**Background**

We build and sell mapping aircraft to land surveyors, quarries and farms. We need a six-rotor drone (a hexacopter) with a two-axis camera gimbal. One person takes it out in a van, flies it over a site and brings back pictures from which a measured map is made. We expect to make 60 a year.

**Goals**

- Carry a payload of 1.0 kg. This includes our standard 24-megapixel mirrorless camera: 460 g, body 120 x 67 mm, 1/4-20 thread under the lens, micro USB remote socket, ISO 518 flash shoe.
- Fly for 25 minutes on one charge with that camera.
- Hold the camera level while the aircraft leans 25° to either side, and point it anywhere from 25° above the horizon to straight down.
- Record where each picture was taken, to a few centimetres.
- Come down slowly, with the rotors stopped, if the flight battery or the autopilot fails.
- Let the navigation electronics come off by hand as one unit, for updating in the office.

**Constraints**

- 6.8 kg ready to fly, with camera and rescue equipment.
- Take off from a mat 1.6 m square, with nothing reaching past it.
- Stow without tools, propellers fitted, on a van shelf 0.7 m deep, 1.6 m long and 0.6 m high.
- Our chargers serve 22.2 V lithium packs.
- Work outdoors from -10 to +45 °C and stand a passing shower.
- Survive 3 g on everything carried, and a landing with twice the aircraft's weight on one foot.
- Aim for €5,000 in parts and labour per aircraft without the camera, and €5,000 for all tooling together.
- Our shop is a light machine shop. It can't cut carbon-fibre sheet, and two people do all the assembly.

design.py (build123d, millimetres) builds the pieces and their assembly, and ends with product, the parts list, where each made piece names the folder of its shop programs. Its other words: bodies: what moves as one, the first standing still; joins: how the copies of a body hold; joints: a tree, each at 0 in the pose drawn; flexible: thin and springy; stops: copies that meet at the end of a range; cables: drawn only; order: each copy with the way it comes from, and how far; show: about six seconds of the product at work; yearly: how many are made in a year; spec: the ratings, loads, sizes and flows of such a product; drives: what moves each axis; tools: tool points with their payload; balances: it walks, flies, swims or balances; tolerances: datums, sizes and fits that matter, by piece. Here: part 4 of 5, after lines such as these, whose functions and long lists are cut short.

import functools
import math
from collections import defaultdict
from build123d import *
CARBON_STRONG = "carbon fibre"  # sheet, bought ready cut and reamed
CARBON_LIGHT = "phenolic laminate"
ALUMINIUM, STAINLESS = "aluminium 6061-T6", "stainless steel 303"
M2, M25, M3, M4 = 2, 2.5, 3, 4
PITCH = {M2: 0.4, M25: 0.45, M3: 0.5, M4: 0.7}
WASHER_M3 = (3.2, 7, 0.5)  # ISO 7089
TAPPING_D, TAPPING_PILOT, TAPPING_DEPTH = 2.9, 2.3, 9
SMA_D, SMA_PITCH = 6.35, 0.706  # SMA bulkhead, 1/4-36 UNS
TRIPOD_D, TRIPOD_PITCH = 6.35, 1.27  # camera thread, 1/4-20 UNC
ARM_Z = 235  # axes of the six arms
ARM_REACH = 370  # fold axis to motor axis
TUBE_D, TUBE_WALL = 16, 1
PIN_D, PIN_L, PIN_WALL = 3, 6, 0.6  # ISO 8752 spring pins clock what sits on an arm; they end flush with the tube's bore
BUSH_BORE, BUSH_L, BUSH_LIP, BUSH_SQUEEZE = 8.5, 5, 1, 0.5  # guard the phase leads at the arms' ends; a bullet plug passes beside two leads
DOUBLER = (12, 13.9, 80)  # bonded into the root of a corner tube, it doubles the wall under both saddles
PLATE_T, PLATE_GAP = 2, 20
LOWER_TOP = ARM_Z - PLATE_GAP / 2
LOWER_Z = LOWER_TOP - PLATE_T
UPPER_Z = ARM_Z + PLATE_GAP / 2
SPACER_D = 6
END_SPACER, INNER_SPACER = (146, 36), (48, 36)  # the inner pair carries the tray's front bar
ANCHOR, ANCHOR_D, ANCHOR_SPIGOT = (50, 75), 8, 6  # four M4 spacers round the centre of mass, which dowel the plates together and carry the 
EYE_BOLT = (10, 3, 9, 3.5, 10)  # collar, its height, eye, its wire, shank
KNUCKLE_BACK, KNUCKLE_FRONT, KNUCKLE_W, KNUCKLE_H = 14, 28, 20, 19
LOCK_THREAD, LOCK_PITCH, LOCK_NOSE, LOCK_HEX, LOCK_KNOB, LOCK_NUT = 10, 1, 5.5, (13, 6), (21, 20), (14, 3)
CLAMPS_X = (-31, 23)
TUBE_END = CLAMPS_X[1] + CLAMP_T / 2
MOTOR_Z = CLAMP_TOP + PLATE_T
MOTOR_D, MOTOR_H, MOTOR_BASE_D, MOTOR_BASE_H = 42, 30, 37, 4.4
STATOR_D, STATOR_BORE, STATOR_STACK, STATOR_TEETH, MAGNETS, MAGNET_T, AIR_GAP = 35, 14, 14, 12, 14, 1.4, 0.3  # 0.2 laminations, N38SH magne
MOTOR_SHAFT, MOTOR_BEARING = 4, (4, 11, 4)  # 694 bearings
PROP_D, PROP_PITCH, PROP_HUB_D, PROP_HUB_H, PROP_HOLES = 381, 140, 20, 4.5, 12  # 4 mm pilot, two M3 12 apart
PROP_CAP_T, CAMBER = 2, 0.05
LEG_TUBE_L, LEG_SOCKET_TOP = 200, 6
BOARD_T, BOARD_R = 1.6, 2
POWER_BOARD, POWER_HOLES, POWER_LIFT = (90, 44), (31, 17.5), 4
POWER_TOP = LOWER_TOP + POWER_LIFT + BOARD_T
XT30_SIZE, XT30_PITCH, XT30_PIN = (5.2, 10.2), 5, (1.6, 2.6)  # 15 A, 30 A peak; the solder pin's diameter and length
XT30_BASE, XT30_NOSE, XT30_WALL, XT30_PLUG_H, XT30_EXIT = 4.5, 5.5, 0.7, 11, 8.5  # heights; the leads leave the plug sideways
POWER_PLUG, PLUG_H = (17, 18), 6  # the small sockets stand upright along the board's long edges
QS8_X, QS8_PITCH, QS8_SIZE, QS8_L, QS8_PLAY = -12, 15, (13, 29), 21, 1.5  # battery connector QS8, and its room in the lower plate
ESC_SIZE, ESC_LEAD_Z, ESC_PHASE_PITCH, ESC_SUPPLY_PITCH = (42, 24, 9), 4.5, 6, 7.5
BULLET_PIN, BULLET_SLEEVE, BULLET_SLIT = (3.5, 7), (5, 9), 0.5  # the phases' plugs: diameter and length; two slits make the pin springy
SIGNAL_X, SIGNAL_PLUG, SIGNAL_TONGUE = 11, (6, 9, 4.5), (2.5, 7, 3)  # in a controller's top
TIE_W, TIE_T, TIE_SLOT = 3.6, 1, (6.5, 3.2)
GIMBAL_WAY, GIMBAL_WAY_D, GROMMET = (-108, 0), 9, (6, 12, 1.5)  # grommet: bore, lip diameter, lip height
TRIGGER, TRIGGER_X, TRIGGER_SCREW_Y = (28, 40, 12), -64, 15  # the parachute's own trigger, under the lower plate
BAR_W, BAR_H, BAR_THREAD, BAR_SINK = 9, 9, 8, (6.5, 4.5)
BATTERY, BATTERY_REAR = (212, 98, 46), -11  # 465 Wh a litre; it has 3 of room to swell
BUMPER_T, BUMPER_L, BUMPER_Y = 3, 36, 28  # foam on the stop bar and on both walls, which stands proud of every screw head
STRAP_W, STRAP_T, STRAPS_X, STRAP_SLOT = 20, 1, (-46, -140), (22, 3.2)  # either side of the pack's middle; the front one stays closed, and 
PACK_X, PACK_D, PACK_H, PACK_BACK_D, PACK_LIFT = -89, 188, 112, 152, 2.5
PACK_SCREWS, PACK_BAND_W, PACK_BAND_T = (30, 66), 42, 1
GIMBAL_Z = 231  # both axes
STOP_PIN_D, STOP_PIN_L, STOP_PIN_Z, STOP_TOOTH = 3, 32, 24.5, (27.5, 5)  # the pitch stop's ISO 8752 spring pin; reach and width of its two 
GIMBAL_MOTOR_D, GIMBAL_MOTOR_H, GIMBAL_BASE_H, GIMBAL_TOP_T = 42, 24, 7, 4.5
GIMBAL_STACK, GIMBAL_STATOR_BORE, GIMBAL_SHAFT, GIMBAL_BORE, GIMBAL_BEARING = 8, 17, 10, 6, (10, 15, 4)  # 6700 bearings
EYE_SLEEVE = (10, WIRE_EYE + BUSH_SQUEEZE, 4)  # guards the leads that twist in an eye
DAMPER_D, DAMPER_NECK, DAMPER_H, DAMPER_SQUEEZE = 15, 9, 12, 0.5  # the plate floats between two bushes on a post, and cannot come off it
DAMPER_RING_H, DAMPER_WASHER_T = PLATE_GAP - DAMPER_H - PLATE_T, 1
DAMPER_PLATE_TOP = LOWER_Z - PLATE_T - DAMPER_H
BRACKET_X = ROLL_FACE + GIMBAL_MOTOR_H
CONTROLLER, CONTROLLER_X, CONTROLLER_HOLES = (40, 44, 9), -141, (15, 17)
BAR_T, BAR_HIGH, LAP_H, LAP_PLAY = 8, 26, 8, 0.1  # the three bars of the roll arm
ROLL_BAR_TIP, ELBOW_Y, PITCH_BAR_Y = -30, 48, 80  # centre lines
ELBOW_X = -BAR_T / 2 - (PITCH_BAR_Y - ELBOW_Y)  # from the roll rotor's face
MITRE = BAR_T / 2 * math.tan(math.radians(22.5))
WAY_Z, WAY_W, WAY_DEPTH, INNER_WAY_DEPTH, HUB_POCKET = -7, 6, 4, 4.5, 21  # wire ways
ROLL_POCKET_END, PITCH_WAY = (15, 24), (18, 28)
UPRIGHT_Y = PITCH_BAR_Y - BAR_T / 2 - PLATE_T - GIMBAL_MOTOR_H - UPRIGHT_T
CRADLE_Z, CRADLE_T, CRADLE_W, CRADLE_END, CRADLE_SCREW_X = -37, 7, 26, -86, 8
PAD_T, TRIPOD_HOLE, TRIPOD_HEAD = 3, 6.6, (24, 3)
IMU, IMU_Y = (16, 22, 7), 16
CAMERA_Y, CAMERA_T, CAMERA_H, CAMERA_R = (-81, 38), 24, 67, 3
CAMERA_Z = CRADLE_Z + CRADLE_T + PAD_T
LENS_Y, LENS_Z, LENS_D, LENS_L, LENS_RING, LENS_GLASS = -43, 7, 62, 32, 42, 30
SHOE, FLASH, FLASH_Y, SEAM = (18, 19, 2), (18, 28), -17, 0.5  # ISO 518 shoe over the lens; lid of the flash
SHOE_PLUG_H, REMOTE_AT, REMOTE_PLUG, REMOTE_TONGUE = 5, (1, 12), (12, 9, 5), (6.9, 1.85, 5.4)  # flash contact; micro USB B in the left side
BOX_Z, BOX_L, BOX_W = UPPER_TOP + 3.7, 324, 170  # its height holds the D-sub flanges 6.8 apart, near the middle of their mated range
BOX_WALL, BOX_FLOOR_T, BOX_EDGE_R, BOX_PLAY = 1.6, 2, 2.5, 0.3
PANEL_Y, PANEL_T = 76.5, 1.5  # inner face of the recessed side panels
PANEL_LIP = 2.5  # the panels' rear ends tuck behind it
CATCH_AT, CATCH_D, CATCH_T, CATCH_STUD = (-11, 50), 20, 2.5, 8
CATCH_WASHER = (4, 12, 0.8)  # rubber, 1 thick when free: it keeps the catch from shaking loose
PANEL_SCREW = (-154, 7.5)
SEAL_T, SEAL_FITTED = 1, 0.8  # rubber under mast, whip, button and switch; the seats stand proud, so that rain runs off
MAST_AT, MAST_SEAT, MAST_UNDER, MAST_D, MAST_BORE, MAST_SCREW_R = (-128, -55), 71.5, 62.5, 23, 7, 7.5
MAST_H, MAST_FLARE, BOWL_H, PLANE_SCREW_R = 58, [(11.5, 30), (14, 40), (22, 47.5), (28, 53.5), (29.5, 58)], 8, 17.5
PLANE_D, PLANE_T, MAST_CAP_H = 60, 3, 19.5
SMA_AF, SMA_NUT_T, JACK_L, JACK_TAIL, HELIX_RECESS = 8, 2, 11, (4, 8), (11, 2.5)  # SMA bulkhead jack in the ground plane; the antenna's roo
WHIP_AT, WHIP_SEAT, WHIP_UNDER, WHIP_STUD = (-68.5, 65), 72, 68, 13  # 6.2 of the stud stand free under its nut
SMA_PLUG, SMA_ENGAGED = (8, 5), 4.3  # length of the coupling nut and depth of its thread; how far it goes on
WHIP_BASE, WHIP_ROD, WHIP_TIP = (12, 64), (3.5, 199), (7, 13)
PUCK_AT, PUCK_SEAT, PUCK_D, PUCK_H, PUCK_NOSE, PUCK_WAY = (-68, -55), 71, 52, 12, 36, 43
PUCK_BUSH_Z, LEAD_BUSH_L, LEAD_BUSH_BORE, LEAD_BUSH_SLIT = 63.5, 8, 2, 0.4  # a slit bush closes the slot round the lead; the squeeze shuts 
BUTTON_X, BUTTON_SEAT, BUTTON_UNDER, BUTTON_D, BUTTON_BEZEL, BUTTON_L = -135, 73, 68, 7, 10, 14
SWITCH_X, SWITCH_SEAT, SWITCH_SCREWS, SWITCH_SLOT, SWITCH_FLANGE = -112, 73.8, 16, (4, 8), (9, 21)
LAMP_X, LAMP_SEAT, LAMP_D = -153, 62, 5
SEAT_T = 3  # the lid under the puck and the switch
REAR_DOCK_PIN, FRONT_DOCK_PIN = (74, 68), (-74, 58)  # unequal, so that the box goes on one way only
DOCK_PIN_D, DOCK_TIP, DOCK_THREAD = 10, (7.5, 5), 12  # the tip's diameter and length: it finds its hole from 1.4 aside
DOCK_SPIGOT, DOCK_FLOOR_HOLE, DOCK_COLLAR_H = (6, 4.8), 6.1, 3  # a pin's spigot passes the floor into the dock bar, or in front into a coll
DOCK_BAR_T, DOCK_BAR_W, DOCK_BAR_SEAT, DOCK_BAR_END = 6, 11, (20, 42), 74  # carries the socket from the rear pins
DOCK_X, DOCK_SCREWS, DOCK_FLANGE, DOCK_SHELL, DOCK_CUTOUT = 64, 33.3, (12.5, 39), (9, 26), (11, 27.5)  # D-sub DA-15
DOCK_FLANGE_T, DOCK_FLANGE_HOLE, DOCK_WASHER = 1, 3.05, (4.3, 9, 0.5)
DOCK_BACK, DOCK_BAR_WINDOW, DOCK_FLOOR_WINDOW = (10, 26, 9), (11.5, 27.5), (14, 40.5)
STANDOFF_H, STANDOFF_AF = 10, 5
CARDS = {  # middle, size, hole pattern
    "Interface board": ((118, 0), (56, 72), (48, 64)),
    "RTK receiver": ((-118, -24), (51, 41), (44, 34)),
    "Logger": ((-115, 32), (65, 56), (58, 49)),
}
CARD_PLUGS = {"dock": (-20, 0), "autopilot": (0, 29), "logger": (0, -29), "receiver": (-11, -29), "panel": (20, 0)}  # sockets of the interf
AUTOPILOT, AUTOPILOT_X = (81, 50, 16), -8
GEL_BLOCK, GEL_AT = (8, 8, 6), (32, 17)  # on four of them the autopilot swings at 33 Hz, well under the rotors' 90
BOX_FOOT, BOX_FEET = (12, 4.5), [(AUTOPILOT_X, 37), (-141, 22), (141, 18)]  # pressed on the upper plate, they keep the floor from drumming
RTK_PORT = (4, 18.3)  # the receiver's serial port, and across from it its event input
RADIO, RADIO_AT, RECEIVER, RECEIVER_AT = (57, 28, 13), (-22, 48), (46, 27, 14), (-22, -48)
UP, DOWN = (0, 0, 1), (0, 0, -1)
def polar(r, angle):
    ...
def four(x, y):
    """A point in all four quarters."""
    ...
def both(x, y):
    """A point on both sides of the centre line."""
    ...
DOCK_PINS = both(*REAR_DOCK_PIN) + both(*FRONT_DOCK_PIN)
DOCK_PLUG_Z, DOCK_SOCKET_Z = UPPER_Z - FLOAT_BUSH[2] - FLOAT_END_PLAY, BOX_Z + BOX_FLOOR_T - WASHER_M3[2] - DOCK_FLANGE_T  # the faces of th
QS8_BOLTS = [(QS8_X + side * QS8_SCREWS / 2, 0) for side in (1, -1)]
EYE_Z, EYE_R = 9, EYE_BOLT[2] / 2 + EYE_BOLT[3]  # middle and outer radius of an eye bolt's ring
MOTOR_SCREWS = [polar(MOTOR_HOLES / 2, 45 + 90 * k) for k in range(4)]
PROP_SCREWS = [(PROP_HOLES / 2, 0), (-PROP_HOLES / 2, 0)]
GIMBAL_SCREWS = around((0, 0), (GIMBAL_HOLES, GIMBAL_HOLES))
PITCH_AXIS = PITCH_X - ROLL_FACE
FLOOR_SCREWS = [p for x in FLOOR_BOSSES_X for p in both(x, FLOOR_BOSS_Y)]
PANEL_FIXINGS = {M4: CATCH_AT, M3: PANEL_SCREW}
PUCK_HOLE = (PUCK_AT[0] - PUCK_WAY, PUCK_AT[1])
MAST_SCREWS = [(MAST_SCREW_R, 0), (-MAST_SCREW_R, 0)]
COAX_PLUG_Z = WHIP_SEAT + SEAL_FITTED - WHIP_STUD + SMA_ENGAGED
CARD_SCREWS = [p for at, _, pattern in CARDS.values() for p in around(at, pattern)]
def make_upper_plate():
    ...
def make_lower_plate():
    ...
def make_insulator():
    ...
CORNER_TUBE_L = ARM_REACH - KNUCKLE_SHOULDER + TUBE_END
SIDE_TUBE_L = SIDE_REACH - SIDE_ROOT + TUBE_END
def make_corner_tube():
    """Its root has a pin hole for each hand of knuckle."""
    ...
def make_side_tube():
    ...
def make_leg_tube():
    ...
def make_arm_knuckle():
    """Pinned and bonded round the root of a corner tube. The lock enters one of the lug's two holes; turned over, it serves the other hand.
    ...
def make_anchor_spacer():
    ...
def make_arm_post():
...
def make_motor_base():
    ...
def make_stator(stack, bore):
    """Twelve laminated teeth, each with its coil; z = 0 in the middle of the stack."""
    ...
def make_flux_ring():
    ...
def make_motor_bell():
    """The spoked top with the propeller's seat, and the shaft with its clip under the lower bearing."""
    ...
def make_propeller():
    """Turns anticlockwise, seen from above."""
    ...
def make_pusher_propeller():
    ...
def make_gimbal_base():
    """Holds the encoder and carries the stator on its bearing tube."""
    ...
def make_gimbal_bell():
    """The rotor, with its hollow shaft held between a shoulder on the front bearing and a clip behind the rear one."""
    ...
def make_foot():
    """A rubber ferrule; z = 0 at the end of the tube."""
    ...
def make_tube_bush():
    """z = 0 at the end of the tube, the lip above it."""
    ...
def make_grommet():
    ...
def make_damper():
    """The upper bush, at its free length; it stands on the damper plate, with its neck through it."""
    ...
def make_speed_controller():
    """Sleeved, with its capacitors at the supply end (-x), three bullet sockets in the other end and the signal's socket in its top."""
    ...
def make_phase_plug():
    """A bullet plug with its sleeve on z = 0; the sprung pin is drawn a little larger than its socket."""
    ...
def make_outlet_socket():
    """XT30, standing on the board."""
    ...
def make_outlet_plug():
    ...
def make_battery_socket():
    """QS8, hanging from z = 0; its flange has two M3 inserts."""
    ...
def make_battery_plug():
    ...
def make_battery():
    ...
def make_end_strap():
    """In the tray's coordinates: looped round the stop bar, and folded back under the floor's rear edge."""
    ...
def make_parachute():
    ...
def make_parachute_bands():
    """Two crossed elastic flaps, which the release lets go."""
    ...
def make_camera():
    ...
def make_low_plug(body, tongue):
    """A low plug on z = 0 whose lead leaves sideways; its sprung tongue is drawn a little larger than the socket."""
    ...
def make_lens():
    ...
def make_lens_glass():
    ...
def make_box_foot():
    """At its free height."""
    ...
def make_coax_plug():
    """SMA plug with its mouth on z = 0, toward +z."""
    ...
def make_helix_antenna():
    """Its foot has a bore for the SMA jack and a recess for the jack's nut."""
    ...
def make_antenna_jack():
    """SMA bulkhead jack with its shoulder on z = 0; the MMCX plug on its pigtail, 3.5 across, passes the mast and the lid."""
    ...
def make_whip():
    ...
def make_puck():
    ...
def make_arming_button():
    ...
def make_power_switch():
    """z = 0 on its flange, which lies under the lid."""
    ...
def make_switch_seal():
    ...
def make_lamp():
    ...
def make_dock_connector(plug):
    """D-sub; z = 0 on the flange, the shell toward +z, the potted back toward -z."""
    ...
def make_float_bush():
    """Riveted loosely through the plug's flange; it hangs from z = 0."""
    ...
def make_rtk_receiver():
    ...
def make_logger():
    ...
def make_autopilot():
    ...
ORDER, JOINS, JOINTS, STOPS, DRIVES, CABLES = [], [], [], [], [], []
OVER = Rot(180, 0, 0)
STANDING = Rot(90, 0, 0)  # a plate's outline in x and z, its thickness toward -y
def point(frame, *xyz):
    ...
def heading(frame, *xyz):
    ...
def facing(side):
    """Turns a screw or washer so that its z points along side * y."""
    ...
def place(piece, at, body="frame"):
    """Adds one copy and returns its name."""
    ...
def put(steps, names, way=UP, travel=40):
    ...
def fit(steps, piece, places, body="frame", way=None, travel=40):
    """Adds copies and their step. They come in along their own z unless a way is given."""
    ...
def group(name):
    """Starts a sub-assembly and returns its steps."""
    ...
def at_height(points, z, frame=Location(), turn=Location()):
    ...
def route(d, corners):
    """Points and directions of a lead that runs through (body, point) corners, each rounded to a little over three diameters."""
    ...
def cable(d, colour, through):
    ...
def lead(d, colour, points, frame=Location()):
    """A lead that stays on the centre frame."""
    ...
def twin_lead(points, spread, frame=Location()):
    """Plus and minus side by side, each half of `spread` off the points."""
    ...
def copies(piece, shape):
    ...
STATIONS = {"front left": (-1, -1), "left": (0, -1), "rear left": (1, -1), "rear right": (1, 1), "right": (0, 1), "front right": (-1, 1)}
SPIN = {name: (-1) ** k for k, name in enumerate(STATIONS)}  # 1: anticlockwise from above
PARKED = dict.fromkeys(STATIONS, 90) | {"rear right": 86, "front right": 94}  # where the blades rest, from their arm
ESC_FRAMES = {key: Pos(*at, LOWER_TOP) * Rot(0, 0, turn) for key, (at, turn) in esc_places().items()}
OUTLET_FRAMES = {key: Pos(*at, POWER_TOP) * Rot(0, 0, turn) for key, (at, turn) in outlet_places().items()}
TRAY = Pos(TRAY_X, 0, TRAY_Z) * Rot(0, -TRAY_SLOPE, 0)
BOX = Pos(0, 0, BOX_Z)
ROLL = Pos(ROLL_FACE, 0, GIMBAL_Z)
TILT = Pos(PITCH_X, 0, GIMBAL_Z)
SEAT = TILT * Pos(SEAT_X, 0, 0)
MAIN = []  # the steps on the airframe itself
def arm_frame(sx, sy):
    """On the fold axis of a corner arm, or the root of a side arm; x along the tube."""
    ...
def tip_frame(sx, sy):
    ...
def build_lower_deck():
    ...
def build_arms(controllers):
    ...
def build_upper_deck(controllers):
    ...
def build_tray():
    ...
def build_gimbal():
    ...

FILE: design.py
def build_box():
    steps, mast = group("ground plane"), BOX * Pos(*MAST_AT, MAST_SEAT + SEAL_FITTED)
    fit(steps, "Ground plane", [mast * Pos(0, 0, MAST_H)])
    fit(steps, "Antenna jack", [mast * Pos(0, 0, MAST_H)], way=DOWN)
    fit(steps, "Jack nut", [mast * Pos(0, 0, MAST_H + PLANE_T)])

    steps = group("mast")
    fit(steps, "Antenna mast", [mast])
    put(steps, ["@ground plane"])
    fit(steps, "Tapping screw", at_height(both(0, PLANE_SCREW_R), MAST_H + PLANE_T, mast))
    cap, = fit(steps, "Mast cap", [mast * Pos(0, 0, MAST_H + PLANE_T)])
    antenna, = fit(steps, "RTK antenna", [mast * Pos(0, 0, MAST_H + PLANE_T)])

    steps = group("hood")
    hood, = fit(steps, "Hood", [BOX])
    for sy in (1, -1):
        for d, (x, z) in PANEL_FIXINGS.items():
            JOINS.append([*fit(steps, f"Insert M{d}", [BOX * Pos(x, sy * PANEL_Y, z) * facing(sy)]), hood, "press"])  # melted in, on their knurls
    puck, = fit(steps, "Navigation antenna", [BOX * Pos(*PUCK_AT, PUCK_SEAT)])
    JOINS.append([*fit(steps, "Lead bush", [BOX * Pos(*PUCK_HOLE, PUCK_BUSH_Z)], way=DOWN), hood, "press"])
    fit(steps, "Mast gasket", [BOX * Pos(*MAST_AT, MAST_SEAT)])
    put(steps, ["@mast"], travel=80)
    fit(steps, "Mast screw", at_height(MAST_SCREWS, MAST_UNDER, BOX * Pos(*MAST_AT), OVER))
    fit(steps, "Whip seal", [BOX * Pos(*WHIP_AT, WHIP_SEAT)])
    fit(steps, "Telemetry whip", [BOX * Pos(*WHIP_AT, WHIP_SEAT + SEAL_FITTED)])
    fit(steps, "Whip nut", [BOX * Pos(*WHIP_AT, WHIP_UNDER) * OVER])
    fit(steps, "Coax plug", [BOX * Pos(*WHIP_AT, COAX_PLUG_Z)], way=DOWN)
    fit(steps, "Button seal", [BOX * Pos(BUTTON_X, 0, BUTTON_SEAT)])
    fit(steps, "Arming button", [BOX * Pos(BUTTON_X, 0, BUTTON_SEAT + SEAL_FITTED)])
    fit(steps, "Button nut", [BOX * Pos(BUTTON_X, 0, BUTTON_UNDER) * OVER])
    switch = BOX * Pos(SWITCH_X, 0, SWITCH_SEAT - SEAT_T - SEAL_FITTED)
    put(steps, [place("Power switch", switch), place("Switch seal", switch)], DOWN)
    fit(steps, "Switch screw M2x6, nylon patch", at_height(both(SWITCH_X, SWITCH_SCREWS / 2), SWITCH_SEAT, BOX))
    lamp, = fit(steps, "Status lamp", [BOX * Pos(LAMP_X, 0, LAMP_SEAT - 1)], way=DOWN)
    JOINS.extend([[cap, antenna, "glue"], [lamp, hood, "glue"], [puck, hood, "glue"]])  # the puck sits on adhesive tape

    steps, deck = group("box"), BOX * Pos(0, 0, BOX_FLOOR_T)
    floor, = fit(steps, "Box floor", [BOX])
    fit(steps, "Dock bar", [deck])
    fit(steps, "Dock pin", at_height(DOCK_PINS, LOWER_TOP), way=DOWN)
    fit(steps, "Screw M4x10, nylon patch", at_height(both(*REAR_DOCK_PIN), DOCK_BAR_T, deck))
    fit(steps, "Dock collar", at_height(both(*FRONT_DOCK_PIN), 0, deck))
    fit(steps, "Spring washer M4", at_height(both(*FRONT_DOCK_PIN), DOCK_COLLAR_H, deck))
    fit(steps, "Screw M4x10, nylon patch", at_height(both(*FRONT_DOCK_PIN), DOCK_COLLAR_H + DOCK_WASHER[2], deck))
    fit(steps, "Washer M3", at_height(both(DOCK_X, DOCK_SCREWS / 2), 0, deck, OVER))
    fit(steps, "Dock socket", [Pos(DOCK_X, 0, DOCK_SOCKET_Z) * OVER])
    fit(steps, "Screw M3x6, thread lock", at_height(both(DOCK_X, DOCK_SCREWS / 2), DOCK_SOCKET_Z, turn=OVER))
    fit(steps, "Standoff", at_height(CARD_SCREWS, 0, deck))
    fit(steps, "Box screw M2.5x6, nylon patch", at_height(CARD_SCREWS, 0, BOX, OVER))
    for name, (at, _, _) in CARDS.items():
        fit(steps, name, [deck * Pos(*at, STANDOFF_H)])
    fit(steps, "Box screw M2.5x6, nylon patch", at_height(CARD_SCREWS, STANDOFF_H + BOARD_T, deck))
    feet = fit(steps, "Box foot", at_height([p for at in BOX_FEET for p in both(*at)], 0, BOX, OVER))
    pads = fit(steps, "Gel pad", at_height(four(*GEL_AT), 0, deck * Pos(AUTOPILOT_X, 0, 0)))
    autopilot, = fit(steps, "Autopilot", [deck * Pos(AUTOPILOT_X, 0, GEL_BLOCK[2])])
    radios = fit(steps, "Telemetry radio", [deck * Pos(*RADIO_AT, 0)]) + fit(steps, "Control receiver", [deck * Pos(*RECEIVER_AT, 0)])
    JOINS.extend([*[[autopilot, pad, "glue"] for pad in pads], *[[taped, floor, "glue"] for taped in feet + pads + radios]])  # on adhesive tape
    put(steps, ["@hood"])
    fit(steps, "Tapping screw", at_height(FLOOR_SCREWS, 0, BOX, OVER))
    for sy in (1, -1):
        outside = lambda x, z: BOX * Pos(x, sy * (PANEL_Y + PANEL_T), z) * facing(sy)
        panel = place("Side panel", BOX * Pos(0, sy * (PANEL_Y + PANEL_T / 2) + PANEL_T / 2, 0) * STANDING)
        swing = {"at": point(BOX, BOX_L / 2 - BOX_WALL - BOX_PLAY, sy * PANEL_Y, 0), "axis": (0, 0, -sy), "angle": 3}
        steps.append({"put": [panel], "turn": swing, "path": [(-PANEL_LIP - 1, 0, 0), (0, 40 * sy, 0)]})
        fit(steps, "Catch washer", [outside(*CATCH_AT)])
        fit(steps, "Panel catch", [outside(*CATCH_AT) * Pos(0, 0, CATCH_WASHER[2])])
        fit(steps, "Panel screw M3x6, nylon patch", [outside(*PANEL_SCREW)])
    put(MAIN, ["@box"])
    for x, y in DOCK_PINS:  # fingers bring them in from the side, over the tray
        MAIN.append({"put": [place("Thumb screw", Pos(x, y, LOWER_Z) * OVER)], "path": [(0, 0, -14), (0, 2 * y, 0)]})


def get_ready_to_fly(socket, floor, stop_bar):
    battery, = fit(MAIN, "Battery", [TRAY * Pos(BATTERY_REAR - BATTERY[0] / 2, 0, 0)], way=heading(TRAY, 1, 0, 0), travel=260)
    straps = [place("Battery strap", TRAY * Pos(x, 0, (BATTERY[2] - PLATE_T) / 2)) for x in STRAPS_X]
    end_strap = place("End strap", TRAY)
    MAIN.extend({"put": names, "in_place": "threaded"} for names in (straps, [end_strap]))
    plug, = fit(MAIN, "Battery plug", [Pos(QS8_X, 0, POWER_TOP - BOARD_T - QS8_L)], way=DOWN)
    JOINS.append([plug, socket, "press"])  # held by its sprung contacts, and pulled by hand
    JOINS.extend([strap, held, "tie"] for strap in (*straps, end_strap) for held in (battery, floor))  # closed by hook and loop
    JOINS.append([end_strap, stop_bar, "tie"])
    for name, station in STATIONS.items():
        seat, rotor = tip_frame(*station) * Pos(0, 0, MOTOR_Z + MOTOR_H) * Rot(0, 0, PARKED[name]), f"rotor {name}"
        fit(MAIN, "Propeller CCW" if SPIN[name] > 0 else "Propeller CW", [seat], rotor)
        fit(MAIN, "Propeller cap", [seat * Pos(0, 0, PROP_HUB_H)], rotor)
        fit(MAIN, "Screw M3x12, thread lock", at_height(PROP_SCREWS, PROP_HUB_H + PROP_CAP_T, seat), rotor)


# ================================================================ wiring
BATTERY_WIRE, POWER_WIRE, SIGNAL_WIRE, THIN_LEAD, LOOM, DOCK_LOOM = 6.3, 2.6, 1.6, 2, 3, 5  # 8 AWG, 16 AWG, and sleeved leads
BRIDLE = 4  # aramid cord, 8 kN
LOOM_Z = UPPER_Z - 2.5  # the side arms' phases come back under the upper plate
PHASE_HEADING, PHASE_FAN, PHASE_BEND = 76, 27, 9  # the phases face the middle of the arm's swing, so that folding doesn't pull them
PHASE_RETURN, SIGNAL_Y = 11.5, 30.5  # a side arm's phases come back so far outboard of their plugs; the signal leads pass the board's window


def past_spacer(sx, sy, angle, z):
    """The point of a phase lead's bend beside an end spacer at which it has that heading, and its way to the controller."""
    (cx, cy), (x, y), (dx, dy) = polar(PHASE_BEND + (SPACER_D + POWER_WIRE) / 2 + 0.2, PHASE_HEADING + 90), polar(PHASE_BEND, angle - 90), polar(-1, angle)
    return "frame", (sx * (END_SPACER[0] + cx + x), sy * (END_SPACER[1] + cy + y), z), (sx * dx, sy * dy, 0)


def wire_phases(name, sx, sy):
    """Three phases, side by side round the tube's end. In a corner arm they are stacked through the fold's axis; from a side arm they come back over their controller."""
    root, tip, esc, body = arm_frame(sx, sy), tip_frame(sx, sy), ESC_FRAMES[sx, sy], f"arm {name}" if sx else "frame"
    bend, sleeve = 3.25 * POWER_WIRE, ESC_SIZE[0] / 2 + BULLET_SLEEVE[1]
    for k in (-1, 0, 1):
        y, top, out = k * (POWER_WIRE + 0.1), MOTOR_Z + MOTOR_BASE_H / 2, TUBE_END + 2 + bend
        corners = [point(tip, MOTOR_BASE_D / 2 - 0.3, y, top), point(tip, out, y, top), point(tip, out, y, 0)]
        plug = point(esc, sleeve, -k * ESC_PHASE_PITCH * (sx * sy or 1), ESC_LEAD_Z)
        if sx:
            corners += [point(tip, CLAMPS_X[0], y, 0), point(root, ARM_REACH / 2, 0.8 * y, 0.8 * y), point(root, 2 * KNUCKLE_FRONT, 0, y), point(root, -KNUCKLE_BACK - BUSH_LIP, 0, y)]
            sweep = [past_spacer(sx, sy, angle, ARM_Z + y) for angle in (PHASE_HEADING, PHASE_FAN * (1 + k))] + [("frame", plug, heading(esc, -1, 0, 0))]
        else:
            turn, back = plug[0] - bend - 0.2, plug[1] + sy * PHASE_RETURN
            corners += [(-sy * y, back, ARM_Z), (-sy * y - 2.5 * bend, back, LOOM_Z), (turn, back, LOOM_Z), (turn, *plug[1:]), plug]
            sweep = []
        cable(POWER_WIRE, "#55585c", route(POWER_WIRE, [(body, p) for p in corners]) + sweep)


def wire_controller(sx, sy):
    """Its supply leads drop from their plug on the power board; its signal lead runs along the upper plate to the dock plug."""
    esc, outlet = ESC_FRAMES[sx, sy], OUTLET_FRAMES[sx, sy]
    for colour, side in (("red", 1), ("black", -1)):
        y, z, edge = side * XT30_PITCH / 2, XT30_BASE + XT30_EXIT, XT30_SIZE[0] / 2
        end = point(esc, -ESC_SIZE[0] / 2, side * ESC_SUPPLY_PITCH / 2, ESC_LEAD_Z)
        drop = [point(outlet, edge + 6.5, y, z), point(esc, -ESC_SIZE[0] / 2 - 17, side * ESC_SUPPLY_PITCH / 2, ESC_LEAD_Z)] if sx else \
               [point(outlet, edge + 4, y, z), (8.5 - sy * y, *end[1:])]
        lead(POWER_WIRE, colour, [point(outlet, edge, y, z), *drop, end])
    level, dock_z = ESC_SIZE[2] + SIGNAL_PLUG[2] / 2, DOCK_PLUG_Z - DOCK_BACK[2] + 2
    way = [point(esc, x, 0, level) for x in (SIGNAL_X - SIGNAL_PLUG[0] / 2, -4)]
    if sx > 0:
        way += [(DOCK_X + 14, sy * 9, dock_z), (DOCK_X + DOCK_BACK[0] / 2, sy * 9, dock_z)]
    else:
        y, x, z = sy * (SIGNAL_Y + 2 * sx), DOCK_X + 2 * sx + 1, UPPER_Z - SIGNAL_WIRE / 2 - 0.1
        way += [(-62 if sx else -8, y, z), (48, y, z), (x, y, dock_z), (x, sy * DOCK_BACK[1] / 2, dock_z)]
    lead(SIGNAL_WIRE, "white", way)


def wire_rotors():
    for name, station in STATIONS.items():
        wire_phases(name, *station)
        wire_controller(*station)


def wire_frame():
    face, (plug_x, plug_y), top = BATTERY_REAR - BATTERY[0], POWER_PLUG, POWER_TOP + PLUG_H
    for sy, colour in ((1, "red"), (-1, "black")):
        y, end = sy * QS8_PITCH / 2, point(TRAY, face, 0, 8)
        lead(BATTERY_WIRE, colour, [(QS8_X, y, POWER_TOP - BOARD_T - 2 * QS8_L), (QS8_X, y, end[2]), (end[0], y, end[2])])
    arch, low = top + 3.3 * LOOM, DOCK_PLUG_Z - DOCK_BACK[2] / 2
    lead(LOOM, "black", [(plug_x, -plug_y, top), (plug_x, -plug_y, arch), (29, 0, arch), (41, 0, arch - 2), (52, 0, low), (DOCK_X - DOCK_BACK[0] / 2, 0, low)])
    supply_z = DAMPER_PLATE_TOP + CONTROLLER[2] / 2
    lead(THIN_LEAD, "black", [(-plug_x, plug_y, top), (-plug_x, plug_y, LOOM_Z + 1), (-30, 0, LOOM_Z + 1), (-50, 0, LOOM_Z + 1), (-70, 0, ARM_Z + 2), (*GIMBAL_WAY, ARM_Z + 2), (*GIMBAL_WAY, supply_z),
                              (CONTROLLER_X + CONTROLLER[0] / 2, 0, supply_z)])
    under, side = LOWER_Z - TRIGGER[2] / 2 - 1, TRIGGER[1] / 2
    lead(THIN_LEAD, "black", [(plug_x, plug_y, top), (plug_x, plug_y, UPPER_Z + 0.5), (28, 50, ARM_Z), (28, 50, under), (TRIGGER_X, side + 12, under), (TRIGGER_X, side, under)])
    waist = -PLATE_T - PACK_LIFT - (PACK_D - PACK_BACK_D) / 2
    on_pack = lambda angle: point(TRAY, PACK_X + polar(PACK_D / 2, angle)[0], polar(PACK_D / 2, angle)[1], waist)
    release = on_pack(180)
    lead(THIN_LEAD, "black", [(TRIGGER_X + TRIGGER[0] / 2, -side + 2, under), (-2, -side - 4, under), (-2, -side - 4, 170), (20, -10, release[2]), release])
    for sy in (1, -1):  # the bridle's four legs, outside the tray; each is spliced round its eye, and is drawn up to the ring
        (x, y), ring = ANCHOR, LOWER_Z - EYE_Z
        lead(BRIDLE, "black", [(x, sy * y, ring - EYE_R), (x, sy * y, ring - 30), on_pack(sy * 142)])
        lead(BRIDLE, "black", [(EYE_R - x, sy * y, ring), (-20, sy * 62, ring), (x + 10, sy * 62, ring - 2), (x + 10, sy * 62, 160), on_pack(sy * 152)])


def wire_gimbal():
    roll, pitch, top = "gimbal roll", "gimbal pitch", DAMPER_PLATE_TOP + CONTROLLER[2]
    front, way_x, way_y = CONTROLLER_X - CONTROLLER[0] / 2 + 4, WAY_DEPTH / 2 - BAR_T, PITCH_BAR_Y + BAR_T / 2 - WAY_DEPTH / 2
    floor, groove = CRADLE_Z - IMU[2] + 1.5, UPRIGHT_Y + WAY_DEPTH / 2
    foot = -floor * math.tan(math.radians(UPRIGHT_LEAN))
    for y in (3.8, -3.8):  # the roll motor's phases, and its encoder
        lead(THIN_LEAD, "black", [(front, y, top), (front, y, GIMBAL_Z), (BRACKET_X, y, GIMBAL_Z)])
    for dz in (1.1, -1.1):  # the pitch motor's lead, and that of the sensor and the camera
        low, kink = WAY_Z + dz, MITRE / 2
        corners = [("frame", (front, 0, top) if dz < 0 else (front + 2.2, 0, top)), ("frame", (front + 1.1 + dz, 0, GIMBAL_Z + dz)), ("frame", (BRACKET_X, 0, GIMBAL_Z + dz))]
        corners += [(roll, point(ROLL, *p)) for p in [(way_x, 0, dz), (way_x, 12, dz), (way_x, ROLL_POCKET_END[1] - 2, low), (way_x, ELBOW_Y - kink, low),
                                                       (ELBOW_X - kink, PITCH_BAR_Y - 2, low), (PITCH_AXIS + PITCH_WAY[1] + 1, PITCH_BAR_Y - 2, low),
                                                       (PITCH_AXIS + PITCH_WAY[0], way_y, low), (PITCH_AXIS + 9.5, way_y, dz)]]
        if dz > 0:
            corners += [(roll, point(TILT, -3.8, y, dz)) for y in (way_y, PITCH_BAR_Y - BAR_T / 2 - PLATE_T - 0.6)]
        else:
            corners += [(roll, point(TILT, 0, way_y, dz)), (roll, point(TILT, 0, PITCH_BAR_Y - 12, dz)),
                        *[(pitch, point(TILT, *p)) for p in [(0, groove, dz), (foot, groove, floor), (foot, IMU_Y + IMU[1] / 2, floor)]]]
        cable(THIN_LEAD, "black", route(THIN_LEAD, corners))
    back, shoe, (left, _) = CRADLE_W / 2 + 2, CAMERA_Z + CAMERA_H + SHOE_PLUG_H / 2, CAMERA_Y  # from the sensor's case up the camera's back
    remote_y, remote_z = left - REMOTE_PLUG[2] / 2, CAMERA_Z + REMOTE_AT[1]
    shutter = [(IMU[0] / 2, IMU_Y - 4, floor), (back, IMU_Y - 4, floor), (back, IMU_Y - 4, CAMERA_Z + 2), (back, left + 25, CAMERA_Z + 2), (back, remote_y, remote_z),
               (REMOTE_AT[0] + REMOTE_PLUG[0] / 2, remote_y, remote_z)]
    flash = [(IMU[0] / 2, IMU_Y + 4, floor), (back, IMU_Y + 4, floor), (back, IMU_Y + 4, shoe - 8), (back, LENS_Y + 25, shoe - 8), (back, LENS_Y, shoe), (SHOE[0] / 2, LENS_Y, shoe)]
    for way in (shutter, flash):
        cable(SIGNAL_WIRE, "black", route(SIGNAL_WIRE, [(pitch, point(SEAT, *p)) for p in way]))

def wire_box():
    card_top, pilot_top = BOX_FLOOR_T + STANDOFF_H + BOARD_T, BOX_FLOOR_T + GEL_BLOCK[2] + AUTOPILOT[2] - 4
    on_card = lambda name, x, y, z=0: (CARDS[name][0][0] + x, CARDS[name][0][1] + y, card_top + z)
    socket = {name: on_card("Interface board", *at) for name, at in CARD_PLUGS.items()}
    port = lambda i, sy: (AUTOPILOT_X + i * AUTOPILOT[0] / 4, sy * AUTOPILOT[1] / 4, pilot_top)
    arch = lambda a, b, z: [a, (*a[:2], z), (*b[:2], z), b]
    lead(DOCK_LOOM, "black", arch((DOCK_X, 0, DOCK_SOCKET_Z - BOX_Z + DOCK_BACK[2]), socket["dock"], 36), BOX)
    lead(LOOM, "grey", arch(on_card("Interface board", -6, CARD_PLUGS["autopilot"][1]), port(1, -1), 33), BOX)
    for a, b, z in [(socket["autopilot"], port(1, 1), 38), (socket["logger"], on_card("Logger", 28, 0, 6), 42),
                    (on_card("Logger", 0, 24, 8), on_card("RTK receiver", 21, 0, 5), 32),
                    (port(-1, 1), on_card("RTK receiver", *RTK_PORT, 5), 27), (socket["receiver"], on_card("RTK receiver", RTK_PORT[0], -RTK_PORT[1], 5), 44),
                    ((RADIO_AT[0] + 20, RADIO_AT[1], BOX_FLOOR_T + RADIO[2]), port(0, 1), 30),
                    ((RECEIVER_AT[0] + 14, RECEIVER_AT[1], BOX_FLOOR_T + RECEIVER[2]), port(0, -1), 30)]:
        twin_lead(arch(a, b, z), Vector(a[1] - b[1], b[0] - a[0]).normalized() * 1.7, BOX)
    fittings = [(SWITCH_X, 0, SWITCH_SEAT - SEAT_T - SEAL_FITTED - 9), (BUTTON_X, 0, BUTTON_SEAT + SEAL_FITTED - BUTTON_L), (LAMP_X, 0, LAMP_SEAT - 5)]
    for k, end in enumerate(fittings):
        x, y, z = socket["panel"]
        twin_lead([(x, y + 4 * (k - 1), z), (x, y + 4 * (k - 1), 50 - 2 * k), (*end[:2], 50 - 2 * k), end], (0, 1.7, 0), BOX)
    coax = on_card("RTK receiver", -22, 0, 5)
    lead(THIN_LEAD, "black", [coax, (*coax[:2], 28), (*MAST_AT, 42), (*MAST_AT, MAST_SEAT + SEAL_FITTED + MAST_H - JACK_TAIL[1])], BOX)
    radio_end = (RADIO_AT[0] - RADIO[0] / 2, RADIO_AT[1], BOX_FLOOR_T + RADIO[2] / 2)
    lead(THIN_LEAD, "black", [(*WHIP_AT, COAX_PLUG_Z - SMA_PLUG[0] - JACK_TAIL[1]), (*WHIP_AT, 38), (WHIP_AT[0], *radio_end[1:]), radio_end], BOX)
    x, y, z = *PUCK_HOLE, PUCK_SEAT + 0.6 * PUCK_H
    lead(THIN_LEAD, "black", [(PUCK_AT[0] - PUCK_NOSE, y, z), (x, y, z), (x, y, 38), (*port(-1, -1)[:2], 38), port(-1, -1)], BOX)


battery_socket, speed_controllers = build_lower_deck()
build_arms(speed_controllers)
build_upper_deck(speed_controllers)
tray_floor, battery_stop = build_tray()
build_gimbal()
build_box()
get_ready_to_fly(battery_socket, tray_floor, battery_stop)
wire_rotors()
wire_frame()
wire_gimbal()
wire_box()

if __name__ == "__main__":
    assembly = Compound(children=[
        *copies("Lower plate", make_lower_plate()),  # Lower plate
        *copies("Upper plate", make_upper_plate()),  # Upper plate
        *copies("Spacer", make_ring(M3, SPACER_D, PLATE_GAP)),  # Spacer
        *copies("Anchor spacer", make_anchor_spacer()),  # Anchor spacer
        *copies("Corner tube", make_corner_tube()),  # Corner tube
        *copies("Tube doubler", make_ring(*DOUBLER)),  # Tube doubler
        *copies("Side tube", make_side_tube()),  # Side tube
        *copies("Tube bush", make_tube_bush()),  # Tube bush
        *copies("Spring pin", make_pin(PIN_D, PIN_L, PIN_WALL)),  # Spring pin
        *copies("Arm knuckle", make_arm_knuckle()),  # Arm knuckle
        *copies("Arm post", make_arm_post()),  # Arm post
        *copies("Fold bush", make_fold_bush()),  # Fold bush
        *copies("Arm saddle", make_arm_saddle()),  # Arm saddle
        *copies("Saddle liner", make_saddle_liner()),  # Saddle liner
        *copies("Arm lock body", make_lock_body()),  # Arm lock body
        *copies("Arm lock pin", make_lock_pin()),  # Arm lock pin
        *copies("Plunger nut, thread lock", make_hexagon(LOCK_THREAD, *LOCK_NUT)),  # Plunger nut, thread lock
        *copies("Root clamp", make_root_clamp()),  # Root clamp
        *copies("Motor clamp", make_motor_clamp()),  # Motor clamp
        *copies("Motor plate", make_motor_plate()),  # Motor plate
        *copies("Motor base", make_motor_base()),  # Motor base
        *copies("Motor stator", make_stator(STATOR_STACK, STATOR_BORE)),  # Motor stator
        *copies("Motor bearing", make_ring(MOTOR_SHAFT + 0.06, *MOTOR_BEARING[1:])),  # Motor bearing
        *copies("Motor flux ring", make_flux_ring()),  # Motor flux ring
        *copies("Motor bell", make_motor_bell()),  # Motor bell
        *copies("Propeller CCW", make_propeller()),  # Propeller CCW
        *copies("Propeller CW", make_pusher_propeller()),  # Propeller CW
        *copies("Propeller cap", make_propeller_cap()),  # Propeller cap
        *copies("Leg cheek", make_leg_cheek()),  # Leg cheek
        *copies("Leg post", make_leg_post()),  # Leg post
        *copies("Leg pin", make_leg_pin()),  # Leg pin
        *copies("Leg saddle", make_leg_saddle()),  # Leg saddle
        *copies("Leg knuckle", make_leg_knuckle()),  # Leg knuckle
        *copies("Leg tube", make_leg_tube()),  # Leg tube
        *copies("Foot", make_foot()),  # Foot
        *copies("Power board", make_power_board()),  # Power board
        *copies("Insulator", make_insulator()),  # Insulator
        *copies("Board spacer", make_ring(M3 + 0.2, SPACER_D, POWER_LIFT)),  # Board spacer
        *copies("Battery socket", make_battery_socket()),  # Battery socket
        *copies("Battery plug", make_battery_plug()),  # Battery plug
        *copies("Speed controller", make_speed_controller()),  # Speed controller
        *copies("Outlet socket", make_outlet_socket()),  # Outlet socket
        *copies("Outlet plug", make_outlet_plug()),  # Outlet plug
        *copies("Phase plug", make_phase_plug()),  # Phase plug
        *copies("Signal plug", make_low_plug(SIGNAL_PLUG, SIGNAL_TONGUE)),  # Signal plug
        *copies("Cable tie", make_loop(ESC_SIZE[1], ESC_SIZE[2] + PLATE_T, TIE_W, TIE_T)),  # Cable tie
        *copies("Grommet", make_grommet()),  # Grommet
        *copies("Dock plug", make_dock_connector(True)),  # Dock plug
        *copies("Float bush", make_float_bush()),  # Float bush
        *copies("Tray floor", make_tray_floor()),  # Tray floor
        *copies("Tray horn", make_tray_horn()),  # Tray horn
        *copies("Tray rail", make_tray_rail()),  # Tray rail
        *copies("Tray bar", make_tray_bar()),  # Tray bar
        *copies("Tray cleat", make_tray_cleat()),  # Tray cleat
        *copies("Battery", make_battery()),  # Battery
        *copies("Battery bumper", make_block((BAR_H, BUMPER_L, BUMPER_T), 1)),  # Battery bumper
        *copies("Bay liner", make_bay_liner()),  # Bay liner
        *copies("Roof pad", make_roof_pad()),  # Roof pad
        *copies("Battery strap", make_loop(BATTERY[1], BATTERY[2] + PLATE_T, STRAP_W, STRAP_T)),  # Battery strap
        *copies("End strap", make_end_strap()),  # End strap
        *copies("Parachute", make_parachute()),  # Parachute
        *copies("Parachute flaps", make_parachute_bands()),  # Parachute flaps
        *copies("Parachute trigger", make_block(TRIGGER, 3, both(0, TRIGGER_SCREW_Y), M25, 5)),  # Parachute trigger
        *copies("Eye bolt, thread lock", make_eye_bolt()),  # Eye bolt, thread lock
        *copies("Nose plate", make_nose_plate()),  # Nose plate
        *copies("Damper", make_damper()),  # Damper
        *copies("Damper ring", make_ring(SPACER_D, DAMPER_D, DAMPER_RING_H + DAMPER_SQUEEZE)),  # Damper ring
        *copies("Damper washer", make_ring(M3 + 0.2, DAMPER_D, DAMPER_WASHER_T)),  # Damper washer
        *copies("Damper plate", make_damper_plate()),  # Damper plate
        *copies("Gimbal controller", make_block(CONTROLLER, 3, four(*CONTROLLER_HOLES), M25, 5)),  # Gimbal controller
        *copies("Roll bracket", make_roll_bracket()),  # Roll bracket
        *copies("Gimbal motor base", make_gimbal_base()),  # Gimbal motor base
        *copies("Gimbal stator", make_stator(GIMBAL_STACK, GIMBAL_STATOR_BORE)),  # Gimbal stator
        *copies("Gimbal bearing", make_ring(GIMBAL_SHAFT + 0.06, *GIMBAL_BEARING[1:])),  # Gimbal bearing
        *copies("Gimbal bell", make_gimbal_bell()),  # Gimbal bell
        *copies("Eye sleeve", make_ring(*EYE_SLEEVE)),  # Eye sleeve
        *copies("Long eye sleeve", make_ring(*EYE_SLEEVE[:2], EYE_SLEEVE[2] + PLATE_T)),  # Long eye sleeve
        *copies("Roll bar", make_roll_bar()),  # Roll bar
        *copies("Corner link", make_corner_link()),  # Corner link
        *copies("Pitch bar", make_pitch_bar()),  # Pitch bar
        *copies("Pitch stop", make_pitch_stop()),  # Pitch stop
        *copies("Stop pin", make_pin(STOP_PIN_D, STOP_PIN_L, PIN_WALL)),  # Stop pin
        *copies("Roll cover", make_roll_cover()),  # Roll cover
        *copies("Link cover", make_link_cover()),  # Link cover
        *copies("Pitch cover", make_pitch_cover()),  # Pitch cover
        *copies("Cradle upright", make_cradle_upright()),  # Cradle upright
        *copies("Cradle base", make_cradle_base()),  # Cradle base
        *copies("Camera pad", make_camera_pad()),  # Camera pad
        *copies("Gimbal sensor", make_block(IMU, 2)),  # Gimbal sensor
        *copies("Camera", make_camera()),  # Camera
        *copies("Lens", make_lens()),  # Lens
        *copies("Lens ring", make_ring(LENS_GLASS, LENS_RING, 2.5)),  # Lens ring
        *copies("Lens glass", make_lens_glass()),  # Lens glass
        *copies("Shutter plug", make_low_plug(REMOTE_PLUG, REMOTE_TONGUE)),  # Shutter plug
        *copies("Shoe plug", make_low_plug((*SHOE[:2], SHOE_PLUG_H), SHOE)),  # Shoe plug
        *copies("Tripod screw", make_thumb_screw(TRIPOD_D, CRADLE_T + PAD_T + 4.5, *TRIPOD_HEAD)),  # Tripod screw
        *copies("Hood", make_hood()),  # Hood
        *copies("Box floor", make_box_floor()),  # Box floor
        *copies("Side panel", make_side_panel()),  # Side panel
        *copies("Panel catch", make_panel_catch()),  # Panel catch
        *copies("Catch washer", make_ring(*CATCH_WASHER)),  # Catch washer
        *copies("Insert M3", make_insert(M3)),  # Insert M3
        *copies("Insert M4", make_insert(M4)),  # Insert M4
        *copies("Lead bush", make_lead_bush()),  # Lead bush
        *copies("Dock pin", make_dock_pin()),  # Dock pin
        *copies("Dock bar", make_dock_bar()),  # Dock bar
        *copies("Dock collar", make_ring(DOCK_FLOOR_HOLE, DOCK_PIN_D, DOCK_COLLAR_H)),  # Dock collar
        *copies("Dock socket", make_dock_connector(False)),  # Dock socket
        *copies("Standoff", make_hexagon(M25, STANDOFF_AF, STANDOFF_H)),  # Standoff
        *copies("Interface board", make_interface_board()),  # Interface board
        *copies("RTK receiver", make_rtk_receiver()),  # RTK receiver
        *copies("Logger", make_logger()),  # Logger
        *copies("Box foot", make_box_foot()),  # Box foot
        *copies("Gel pad", make_block(GEL_BLOCK, 0.5)),  # Gel pad
        *copies("Autopilot", make_autopilot()),  # Autopilot
        *copies("Telemetry radio", make_block(RADIO, 2)),  # Telemetry radio
        *copies("Control receiver", make_block(RECEIVER, 2)),  # Control receiver
        *copies("Antenna mast", make_mast()),  # Antenna mast
        *copies("Mast gasket", make_mast_gasket()),  # Mast gasket
        *copies("Ground plane", make_ground_plane()),  # Ground plane
        *copies("Antenna jack", make_antenna_jack()),  # Antenna jack
        *copies("Jack nut", make_hexagon(SMA_D, SMA_AF, SMA_NUT_T)),  # Jack nut
        *copies("Mast cap", make_mast_cap()),  # Mast cap
        *copies("RTK antenna", make_helix_antenna()),  # RTK antenna
        *copies("Telemetry whip", make_whip()),  # Telemetry whip
        *copies("Whip nut", make_hexagon(SMA_D, SMA_AF, SMA_NUT_T)),  # Whip nut
        *copies("Coax plug", make_coax_plug()),  # Coax plug
        *copies("Whip seal", make_ring(SMA_D, WHIP_BASE[0], SEAL_T)),  # Whip seal
        *copies("Navigation antenna", make_puck()),  # Navigation antenna
        *copies("Arming button", make_arming_button()),  # Arming button
        *copies("Button nut", make_hexagon(BUTTON_D, 10, 2)),  # Button nut
        *copies("Button seal", make_ring(BUTTON_D, BUTTON_BEZEL, SEAL_T)),  # Button seal
        *copies("Power switch", make_power_switch()),  # Power switch
        *copies("Switch seal", make_switch_seal()),  # Switch seal
        *copies("Status lamp", make_lamp()),  # Status lamp
        *copies("Thumb screw", make_thumb_screw(M4, 10, 16, 9.5, 6)),  # Thumb screw
        *copies("Screw M2.5x6, thread lock", make_button_screw(M25, 6)),  # Screw M2.5x6, thread lock
        *copies("Screw M2.5x8, thread lock", make_button_screw(M25, 8)),  # Screw M2.5x8, thread lock
        *copies("Screw M2.5x10, thread lock", make_button_screw(M25, 10)),  # Screw M2.5x10, thread lock
        *copies("Screw M3x5, thread lock", make_button_screw(M3, 5)),  # Screw M3x5, thread lock
        *copies("Screw M3x6, thread lock", make_button_screw(M3, 6)),  # Screw M3x6, thread lock
        *copies("Screw M3x8, thread lock", make_button_screw(M3, 8)),  # Screw M3x8, thread lock
        *copies("Screw M3x12, thread lock", make_button_screw(M3, 12)),  # Screw M3x12, thread lock
        *copies("Rail bolt M3x10", make_button_screw(M3, 10)),  # Rail bolt M3x10
        *copies("Socket screw M3x5, nylon patch", make_button_screw(M3, 5)),  # Socket screw M3x5, nylon patch
        *copies("Washer M3", make_ring(*WASHER_M3)),  # Washer M3
        *copies("Dock screw M2x8", make_pan_screw(M2, 8)),  # Dock screw M2x8
        *copies("Lock nut M2", make_hexagon(M2, 4, 2.2, 0.6)),  # Lock nut M2
        *copies("Pinch screw M2.5x16, thread lock", make_cap_screw(M25, 16)),  # Pinch screw M2.5x16, thread lock
        *copies("Lock nut M3", make_hexagon(M3, 5.5, 4, 1.6)),  # Lock nut M3
        *copies("Cover screw M2x4, thread lock", make_pan_screw(M2, 4)),  # Cover screw M2x4, thread lock
        *copies("Switch screw M2x6, nylon patch", make_pan_screw(M2, 6)),  # Switch screw M2x6, nylon patch
        *copies("Box screw M2.5x6, nylon patch", make_button_screw(M25, 6)),  # Box screw M2.5x6, nylon patch
        *copies("Panel screw M3x6, nylon patch", make_button_screw(M3, 6)),  # Panel screw M3x6, nylon patch
        *copies("Screw M4x10, nylon patch", make_button_screw(M4, 10)),  # Screw M4x10, nylon patch
        *copies("Spring washer M4", make_ring(*DOCK_WASHER)),  # Spring washer M4
        *copies("Tapping screw", make_pan_screw(TAPPING_D, 9.5)),  # Tapping screw
        *copies("Mast screw", make_pan_screw(TAPPING_D, 16)),  # Mast screw
    ])


# ================================================================ product
def thread(male, d, pitch, start, end):
    return {"male": male, "d": d, "pitch": pitch, "from": start, "to": end}


def tapped(d, points, start, end):
    return [thread(False, d, PITCH[d], (x, y, start), (x, y, end)) for x, y in points]


def made(folder, material, finish):
    return {"folder": folder, "material": material, "finish": finish}


def bought(name, finish, material=None, grams=None, threads=None):
    words = {"bought": name, "finish": finish, "material": material, "grams": grams, "threads": threads}
    return {word: value for word, value in words.items() if value}


def carbon_tube(length, drilled=""):
    grams = round(1.55e-3 * math.pi * TUBE_WALL * (TUBE_D - TUBE_WALL) * length)
    return bought(f"roll-wrapped carbon tube 16 x 14, cut to {length}{drilled}", "#35322f plastic", "carbon fibre", grams)


def fastener(name):
    return bought(name, "blackened steel", "stainless steel A2")


CARBON_PAINT, MAST_PAINT = "#35322f plastic", "#222326 paint"
CARBON_BLADE, TRAY_GREY, COVER_GREY = "#454543 plastic", "#2c2d2f plastic", "#55544f plastic"
BLACK, BRIGHT, ANTENNA, WHITE, ORANGE = "black anodised", "#dfe4ea anodised", "#222326 plastic", "#eef1f6 plastic", "#d4690f plastic"
MOTOR = "brushless outrunner motor 3514, 400 KV, 22.2 V 550 W, shaft 4"
GIMBAL_MOTOR = "brushless gimbal motor 3508 with hollow shaft and magnetic encoder, 12 V 10 W"
LOCK = "mini index plunger for sheet, M10x1 x 5.5, pin 5, travel 5, no rest position"
CAMERA = "mirrorless camera 24 megapixel with 16-50 mm lens and its own battery"
PARACHUTE = "rescue parachute pack for 10 kg with 5 V release, shock absorber and four-leg aramid bridle"
SWITCH = "sealed panel slide switch SPDT 30 V 1 A, IP67, with its seal"
DOCK_PLUG = "D-sub plug DA-15 for blind mating, with float bushes, 15 pins, 5 A"
SMA_NUT = bought("SMA nut 1/4-36", "brass", "brass", 0.4, [thread(False, SMA_D, SMA_PITCH, (0, 0, 0), (0, 0, SMA_NUT_T))])
SPIN_UP = lambda turns: {f"rotor {name}": 360 * turns for name in STATIONS}
CORNERS = lambda joint, value: {f"{joint} {name}": value for name, (sx, _) in STATIONS.items() if sx}

product = {
    "name": "Survey hexacopter drone with two-axis camera gimbal",
    "yearly": 60,
    "pieces": {
        "Lower plate": made("lower_plate", CARBON_STRONG, CARBON_PAINT),
        "Upper plate": made("upper_plate", CARBON_STRONG, CARBON_PAINT),
        "Spacer": bought("aluminium round spacer M3 x 20, threaded, outside 6", "aluminium", "aluminium", 1.2, tapped(M3, [(0, 0)], 0, PLATE_GAP)),
        "Anchor spacer": made("anchor_spacer", ALUMINIUM, BLACK),
        "Corner tube": carbon_tube(CORNER_TUBE_L, ", with four pin holes"),
        "Tube doubler": bought("roll-wrapped carbon tube 14 x 12, ground to telescope, cut to 80", "#35322f plastic", "carbon fibre", 4.8),
        "Side tube": carbon_tube(SIDE_TUBE_L, ", with four pin holes"),
        "Tube bush": bought("rubber cable bush 8.5 for a 14 mm bore", "black rubber", "rubber EPDM", 0.7),
        "Spring pin": bought("slotted spring pin ISO 8752 3 x 6, heavy duty, stainless", "blackened steel", "stainless spring steel", 0.2),
        "Arm knuckle": made("arm_knuckle", ALUMINIUM, BLACK),
        "Arm post": made("arm_post", STAINLESS, "stainless steel"),
        "Fold bush": bought("flanged plain bush 6 x 8 x 4, flange 12, plastic", "dark grey plastic", "filled PA6 with solid lubricant", 0.22),
        "Arm saddle": made("arm_saddle", ALUMINIUM, BLACK),
        "Saddle liner": bought("self-adhesive polyurethane rubber tape 8 x 0.8, 80 Shore A, cut to 35", "black rubber", "polyurethane rubber", 0.3),
        "Arm lock body": bought(LOCK, "blackened steel", "stainless steel", 7, [thread(True, LOCK_THREAD, LOCK_PITCH, (0, 0, -1), (0, 0, -LOCK_NOSE))]),
        "Arm lock pin": bought(LOCK, "black plastic", "hardened stainless pin with a PA6 knob", 9),
        "Plunger nut, thread lock": bought("thin panel nut M10x1, hexagon 14, 3 thick, brass", "brass", "brass", 2.3, [thread(False, LOCK_THREAD, LOCK_PITCH, (0, 0, 0), (0, 0, LOCK_NUT[1]))]),
        "Root clamp": made("root_clamp", ALUMINIUM, BLACK),
        "Motor clamp": made("motor_clamp", ALUMINIUM, BLACK),
        "Motor plate": made("motor_plate", CARBON_STRONG, CARBON_PAINT),
        "Motor base": bought(MOTOR, BLACK, "aluminium 7075", 14, tapped(M3, MOTOR_SCREWS, 0, MOTOR_BASE_H)),
        "Motor stator": bought(MOTOR, "copper", "copper on silicon steel", 68),
        "Motor bearing": bought(MOTOR, "steel", "bearing steel", 2),
        "Motor flux ring": bought(MOTOR, "#55585c paint", "steel and magnets", 46),
        "Motor bell": bought(MOTOR, BLACK, "aluminium and steel", 16, tapped(M3, PROP_SCREWS, MOTOR_H, MOTOR_H - 6.5)),
        "Propeller CCW": bought("carbon propeller 15 x 5.5 inch, CCW", CARBON_BLADE, "carbon fibre", 27),
        "Propeller CW": bought("carbon propeller 15 x 5.5 inch, CW", CARBON_BLADE, "carbon fibre", 27),
        "Propeller cap": made("propeller_cap", ALUMINIUM, BLACK),
        "Leg cheek": made("leg_cheek", CARBON_STRONG, CARBON_PAINT),
        "Leg post": made("leg_post", STAINLESS, "stainless steel"),
        "Leg pin": bought("detent pin 5 with low head, grip 28.5, stainless, 12 kN double shear", "blackened steel", "stainless steel 304", 5.5),
        "Leg saddle": made("leg_saddle", ALUMINIUM, BLACK),
        "Leg knuckle": made("leg_knuckle", ALUMINIUM, BLACK),
        "Leg tube": carbon_tube(LEG_TUBE_L),
        "Foot": bought("rubber ferrule for 16 mm tube", "black rubber", "rubber EPDM", 6),
        "Power board": made("power_board", "FR4", "green plastic"),
        "Insulator": made("insulator", "PET", "black plastic"),
        "Board spacer": bought("aluminium round spacer M3 x 4, plain, outside 6", "aluminium", "aluminium", 0.2),
        "Battery socket": bought("QS8 board socket with flange, 2 poles, 110 A, 180 A peak", "black plastic", "PA6 and brass", 18, tapped(M3, [(x - QS8_X, y) for x, y in QS8_BOLTS], -POWER_LIFT, 0)),
        "Battery plug": bought("QS8-S anti-spark plug, 2 poles, 110 A, 180 A peak", "black plastic", "PA6 and brass", 16),
        "Speed controller": bought("brushless speed controller ESC 6S 25 V 40 A, sensorless, with bullet and signal sockets", "#b02820 plastic", "circuit board in a sleeve", 26),
        "Outlet socket": bought("XT30 board socket, upright, 2 poles, 15 A, 30 A peak", "#d8b020 plastic", "PA6 and brass", 0.9),
        "Outlet plug": bought("XT30 plug, angled, 2 poles, 15 A, 30 A peak", "#d8b020 plastic", "PA6 and brass", 1.1),
        "Phase plug": bought("gold-plated bullet plug 3.5 in a shrink sleeve, 40 A", "black plastic", "brass", 0.7),
        "Signal plug": bought("latching signal plug, angled, 2 poles, 1 A", "white plastic", "PA6 and brass", 0.2),
        "Cable tie": bought("cable tie 3.6 x 140", "black plastic", "PA6", 0.4) | {"flexible": True},
        "Grommet": bought("rubber grommet 6 for a 9 mm hole in 2 mm plate", "black rubber", "rubber EPDM", 0.4),
        "Dock plug": bought(DOCK_PLUG, "zinc steel", "steel and PBT", 8),
        "Float bush": bought(DOCK_PLUG, "zinc steel", "stainless steel", 0.2),
        "Tray floor": made("tray_floor", CARBON_LIGHT, TRAY_GREY),
        "Tray horn": made("tray_horn", CARBON_LIGHT, TRAY_GREY),
        "Tray rail": made("tray_rail", CARBON_LIGHT, TRAY_GREY),
        "Tray bar": made("tray_bar", ALUMINIUM, BLACK),
        "Tray cleat": made("tray_cleat", ALUMINIUM, BLACK),
        "Battery": bought("lithium polymer battery 6S 22.2 V 20 Ah, 444 Wh, 8 C, high-energy cells, with protection, thermistor and balance socket", "#2a2b2d plastic", "pouch cells in a sleeve", 1900),
        "Battery bumper": bought("self-adhesive foam strip 9 x 3", "black foam", "foam", 0.2),
        "Bay liner": made("bay_liner", "foam", "black foam"),
        "Roof pad": made("roof_pad", "rubber EPDM", "black rubber"),
        "Battery strap": bought("hook-and-loop strap 20 x 350", "black fabric", "fabric", 6),
        "End strap": bought("hook-and-loop strap 12 x 400", "black fabric", "fabric", 4),
        "Parachute": bought(PARACHUTE, "#b0201e fabric", "fabric", 400, tapped(M3, four(*PACK_SCREWS), PACK_LIFT, PACK_LIFT - BAR_THREAD)),
        "Parachute flaps": bought(PARACHUTE, "#4a1012 fabric", "fabric", 25),
        "Parachute trigger": bought("autonomous parachute trigger 5 V with its own IMU, barometer and protected 3.7 V cell for 3 hours", "black plastic", "circuit board in a case", 22,
                                    tapped(M25, both(0, TRIGGER_SCREW_Y), 0, 5)),
        "Eye bolt, thread lock": bought("eye bolt M4 x 10, eye 9, forged stainless, breaks at 4 kN", "blackened steel", "stainless steel A4", 5, [thread(True, M4, PITCH[M4], (0, 0, 0), (0, 0, -EYE_BOLT[4]))]),
        "Nose plate": made("nose_plate", CARBON_STRONG, CARBON_PAINT),
        "Damper": bought("silicone gel bush 15 x 12.5 with neck 9, bore 6, 50 N", "black rubber", "silicone", 2.2),
        "Damper ring": bought("silicone gel ring 15 x 6.5, bore 6, 50 N", "black rubber", "silicone", 1.1),
        "Damper washer": bought("penny washer M3, 15 x 1", "blackened steel", "stainless steel A2", 1.3),
        "Damper plate": made("damper_plate", CARBON_STRONG, CARBON_PAINT),
        "Gimbal controller": bought("two-axis gimbal controller 12 V 2 A", "black plastic", "circuit board in a case", 22, tapped(M25, four(*CONTROLLER_HOLES), 0, 5)),
        "Roll bracket": made("roll_bracket", ALUMINIUM, BLACK),
        "Gimbal motor base": bought(GIMBAL_MOTOR, BLACK, "aluminium", 24, tapped(M25, GIMBAL_SCREWS, 0, GIMBAL_TOP_T + 0.5)),
        "Gimbal stator": bought(GIMBAL_MOTOR, "copper", "copper on silicon steel", 40),
        "Gimbal bearing": bought(GIMBAL_MOTOR, "steel", "bearing steel", 1.9),
        "Gimbal bell": bought(GIMBAL_MOTOR, BLACK, "aluminium, steel and magnets", 46, tapped(M25, GIMBAL_SCREWS, GIMBAL_MOTOR_H, GIMBAL_MOTOR_H - GIMBAL_TOP_T)),
        "Eye sleeve": bought("rubber cable bush for a 12 mm bore, 4 long", "black rubber", "rubber EPDM", 0.2),
        "Long eye sleeve": bought("rubber cable bush for a 12 mm bore, 6 long", "black rubber", "rubber EPDM", 0.3),
        "Roll bar": made("roll_bar", ALUMINIUM, BRIGHT),
        "Corner link": made("corner_link", ALUMINIUM, BRIGHT),
        "Pitch bar": made("pitch_bar", ALUMINIUM, BRIGHT),
        "Pitch stop": made("pitch_stop", CARBON_STRONG, CARBON_PAINT),
        "Stop pin": bought("slotted spring pin ISO 8752 3 x 32, heavy duty, stainless", "blackened steel", "stainless spring steel", 1.1),
        "Roll cover": made("roll_cover", CARBON_LIGHT, COVER_GREY),
        "Link cover": made("link_cover", CARBON_LIGHT, COVER_GREY),

        "Pitch cover": made("pitch_cover", CARBON_LIGHT, COVER_GREY),
        "Cradle upright": made("cradle_upright", ALUMINIUM, BRIGHT),
        "Cradle base": made("cradle_base", ALUMINIUM, BRIGHT),
        "Camera pad": made("camera_pad", "rubber EPDM", "black rubber"),
        "Gimbal sensor": bought("inertial sensor IMU 5 V with sockets for the camera's leads", "black plastic", "circuit board in a case", 4),
        "Camera": bought(CAMERA, "#26272a plastic", "magnesium and plastics", 344, [thread(False, TRIPOD_D, TRIPOD_PITCH, (0, LENS_Y, CAMERA_Z), (0, LENS_Y, CAMERA_Z + 5.5))]),
        "Lens": bought(CAMERA, "#2e3034 plastic", "plastics and glass", 104),
        "Lens ring": bought(CAMERA, "aluminium", "aluminium", 4),
        "Lens glass": bought(CAMERA, "#1c2420 plastic", "glass", 4),
        "Shutter plug": bought("shutter lead with angled micro USB plug", "#26272a plastic", "PVC and brass", 2),
        "Shoe plug": bought("flash-contact lead with ISO 518 shoe plug", "#26272a plastic", "ABS and brass", 3),
        "Tripod screw": bought("camera screw 1/4-20 UNC x 14.5, head 24", "stainless steel", "stainless steel", 13, [thread(True, TRIPOD_D, TRIPOD_PITCH, (0, 0, -8), (0, 0, -14.5))]),
        "Hood": made("hood", "PA12", "#eef1f6 paint"),
        "Box floor": made("box_floor", "ABS", WHITE),
        "Side panel": made("side_panel", "ASA", ORANGE),
        "Panel catch": made("panel_catch", ALUMINIUM, "#e4e6ea paint"),
        "Catch washer": bought("rubber washer 4 x 12 x 1", "black rubber", "rubber EPDM", 0.1),
        "Insert M3": bought("INSERT M3x5", "brass"),
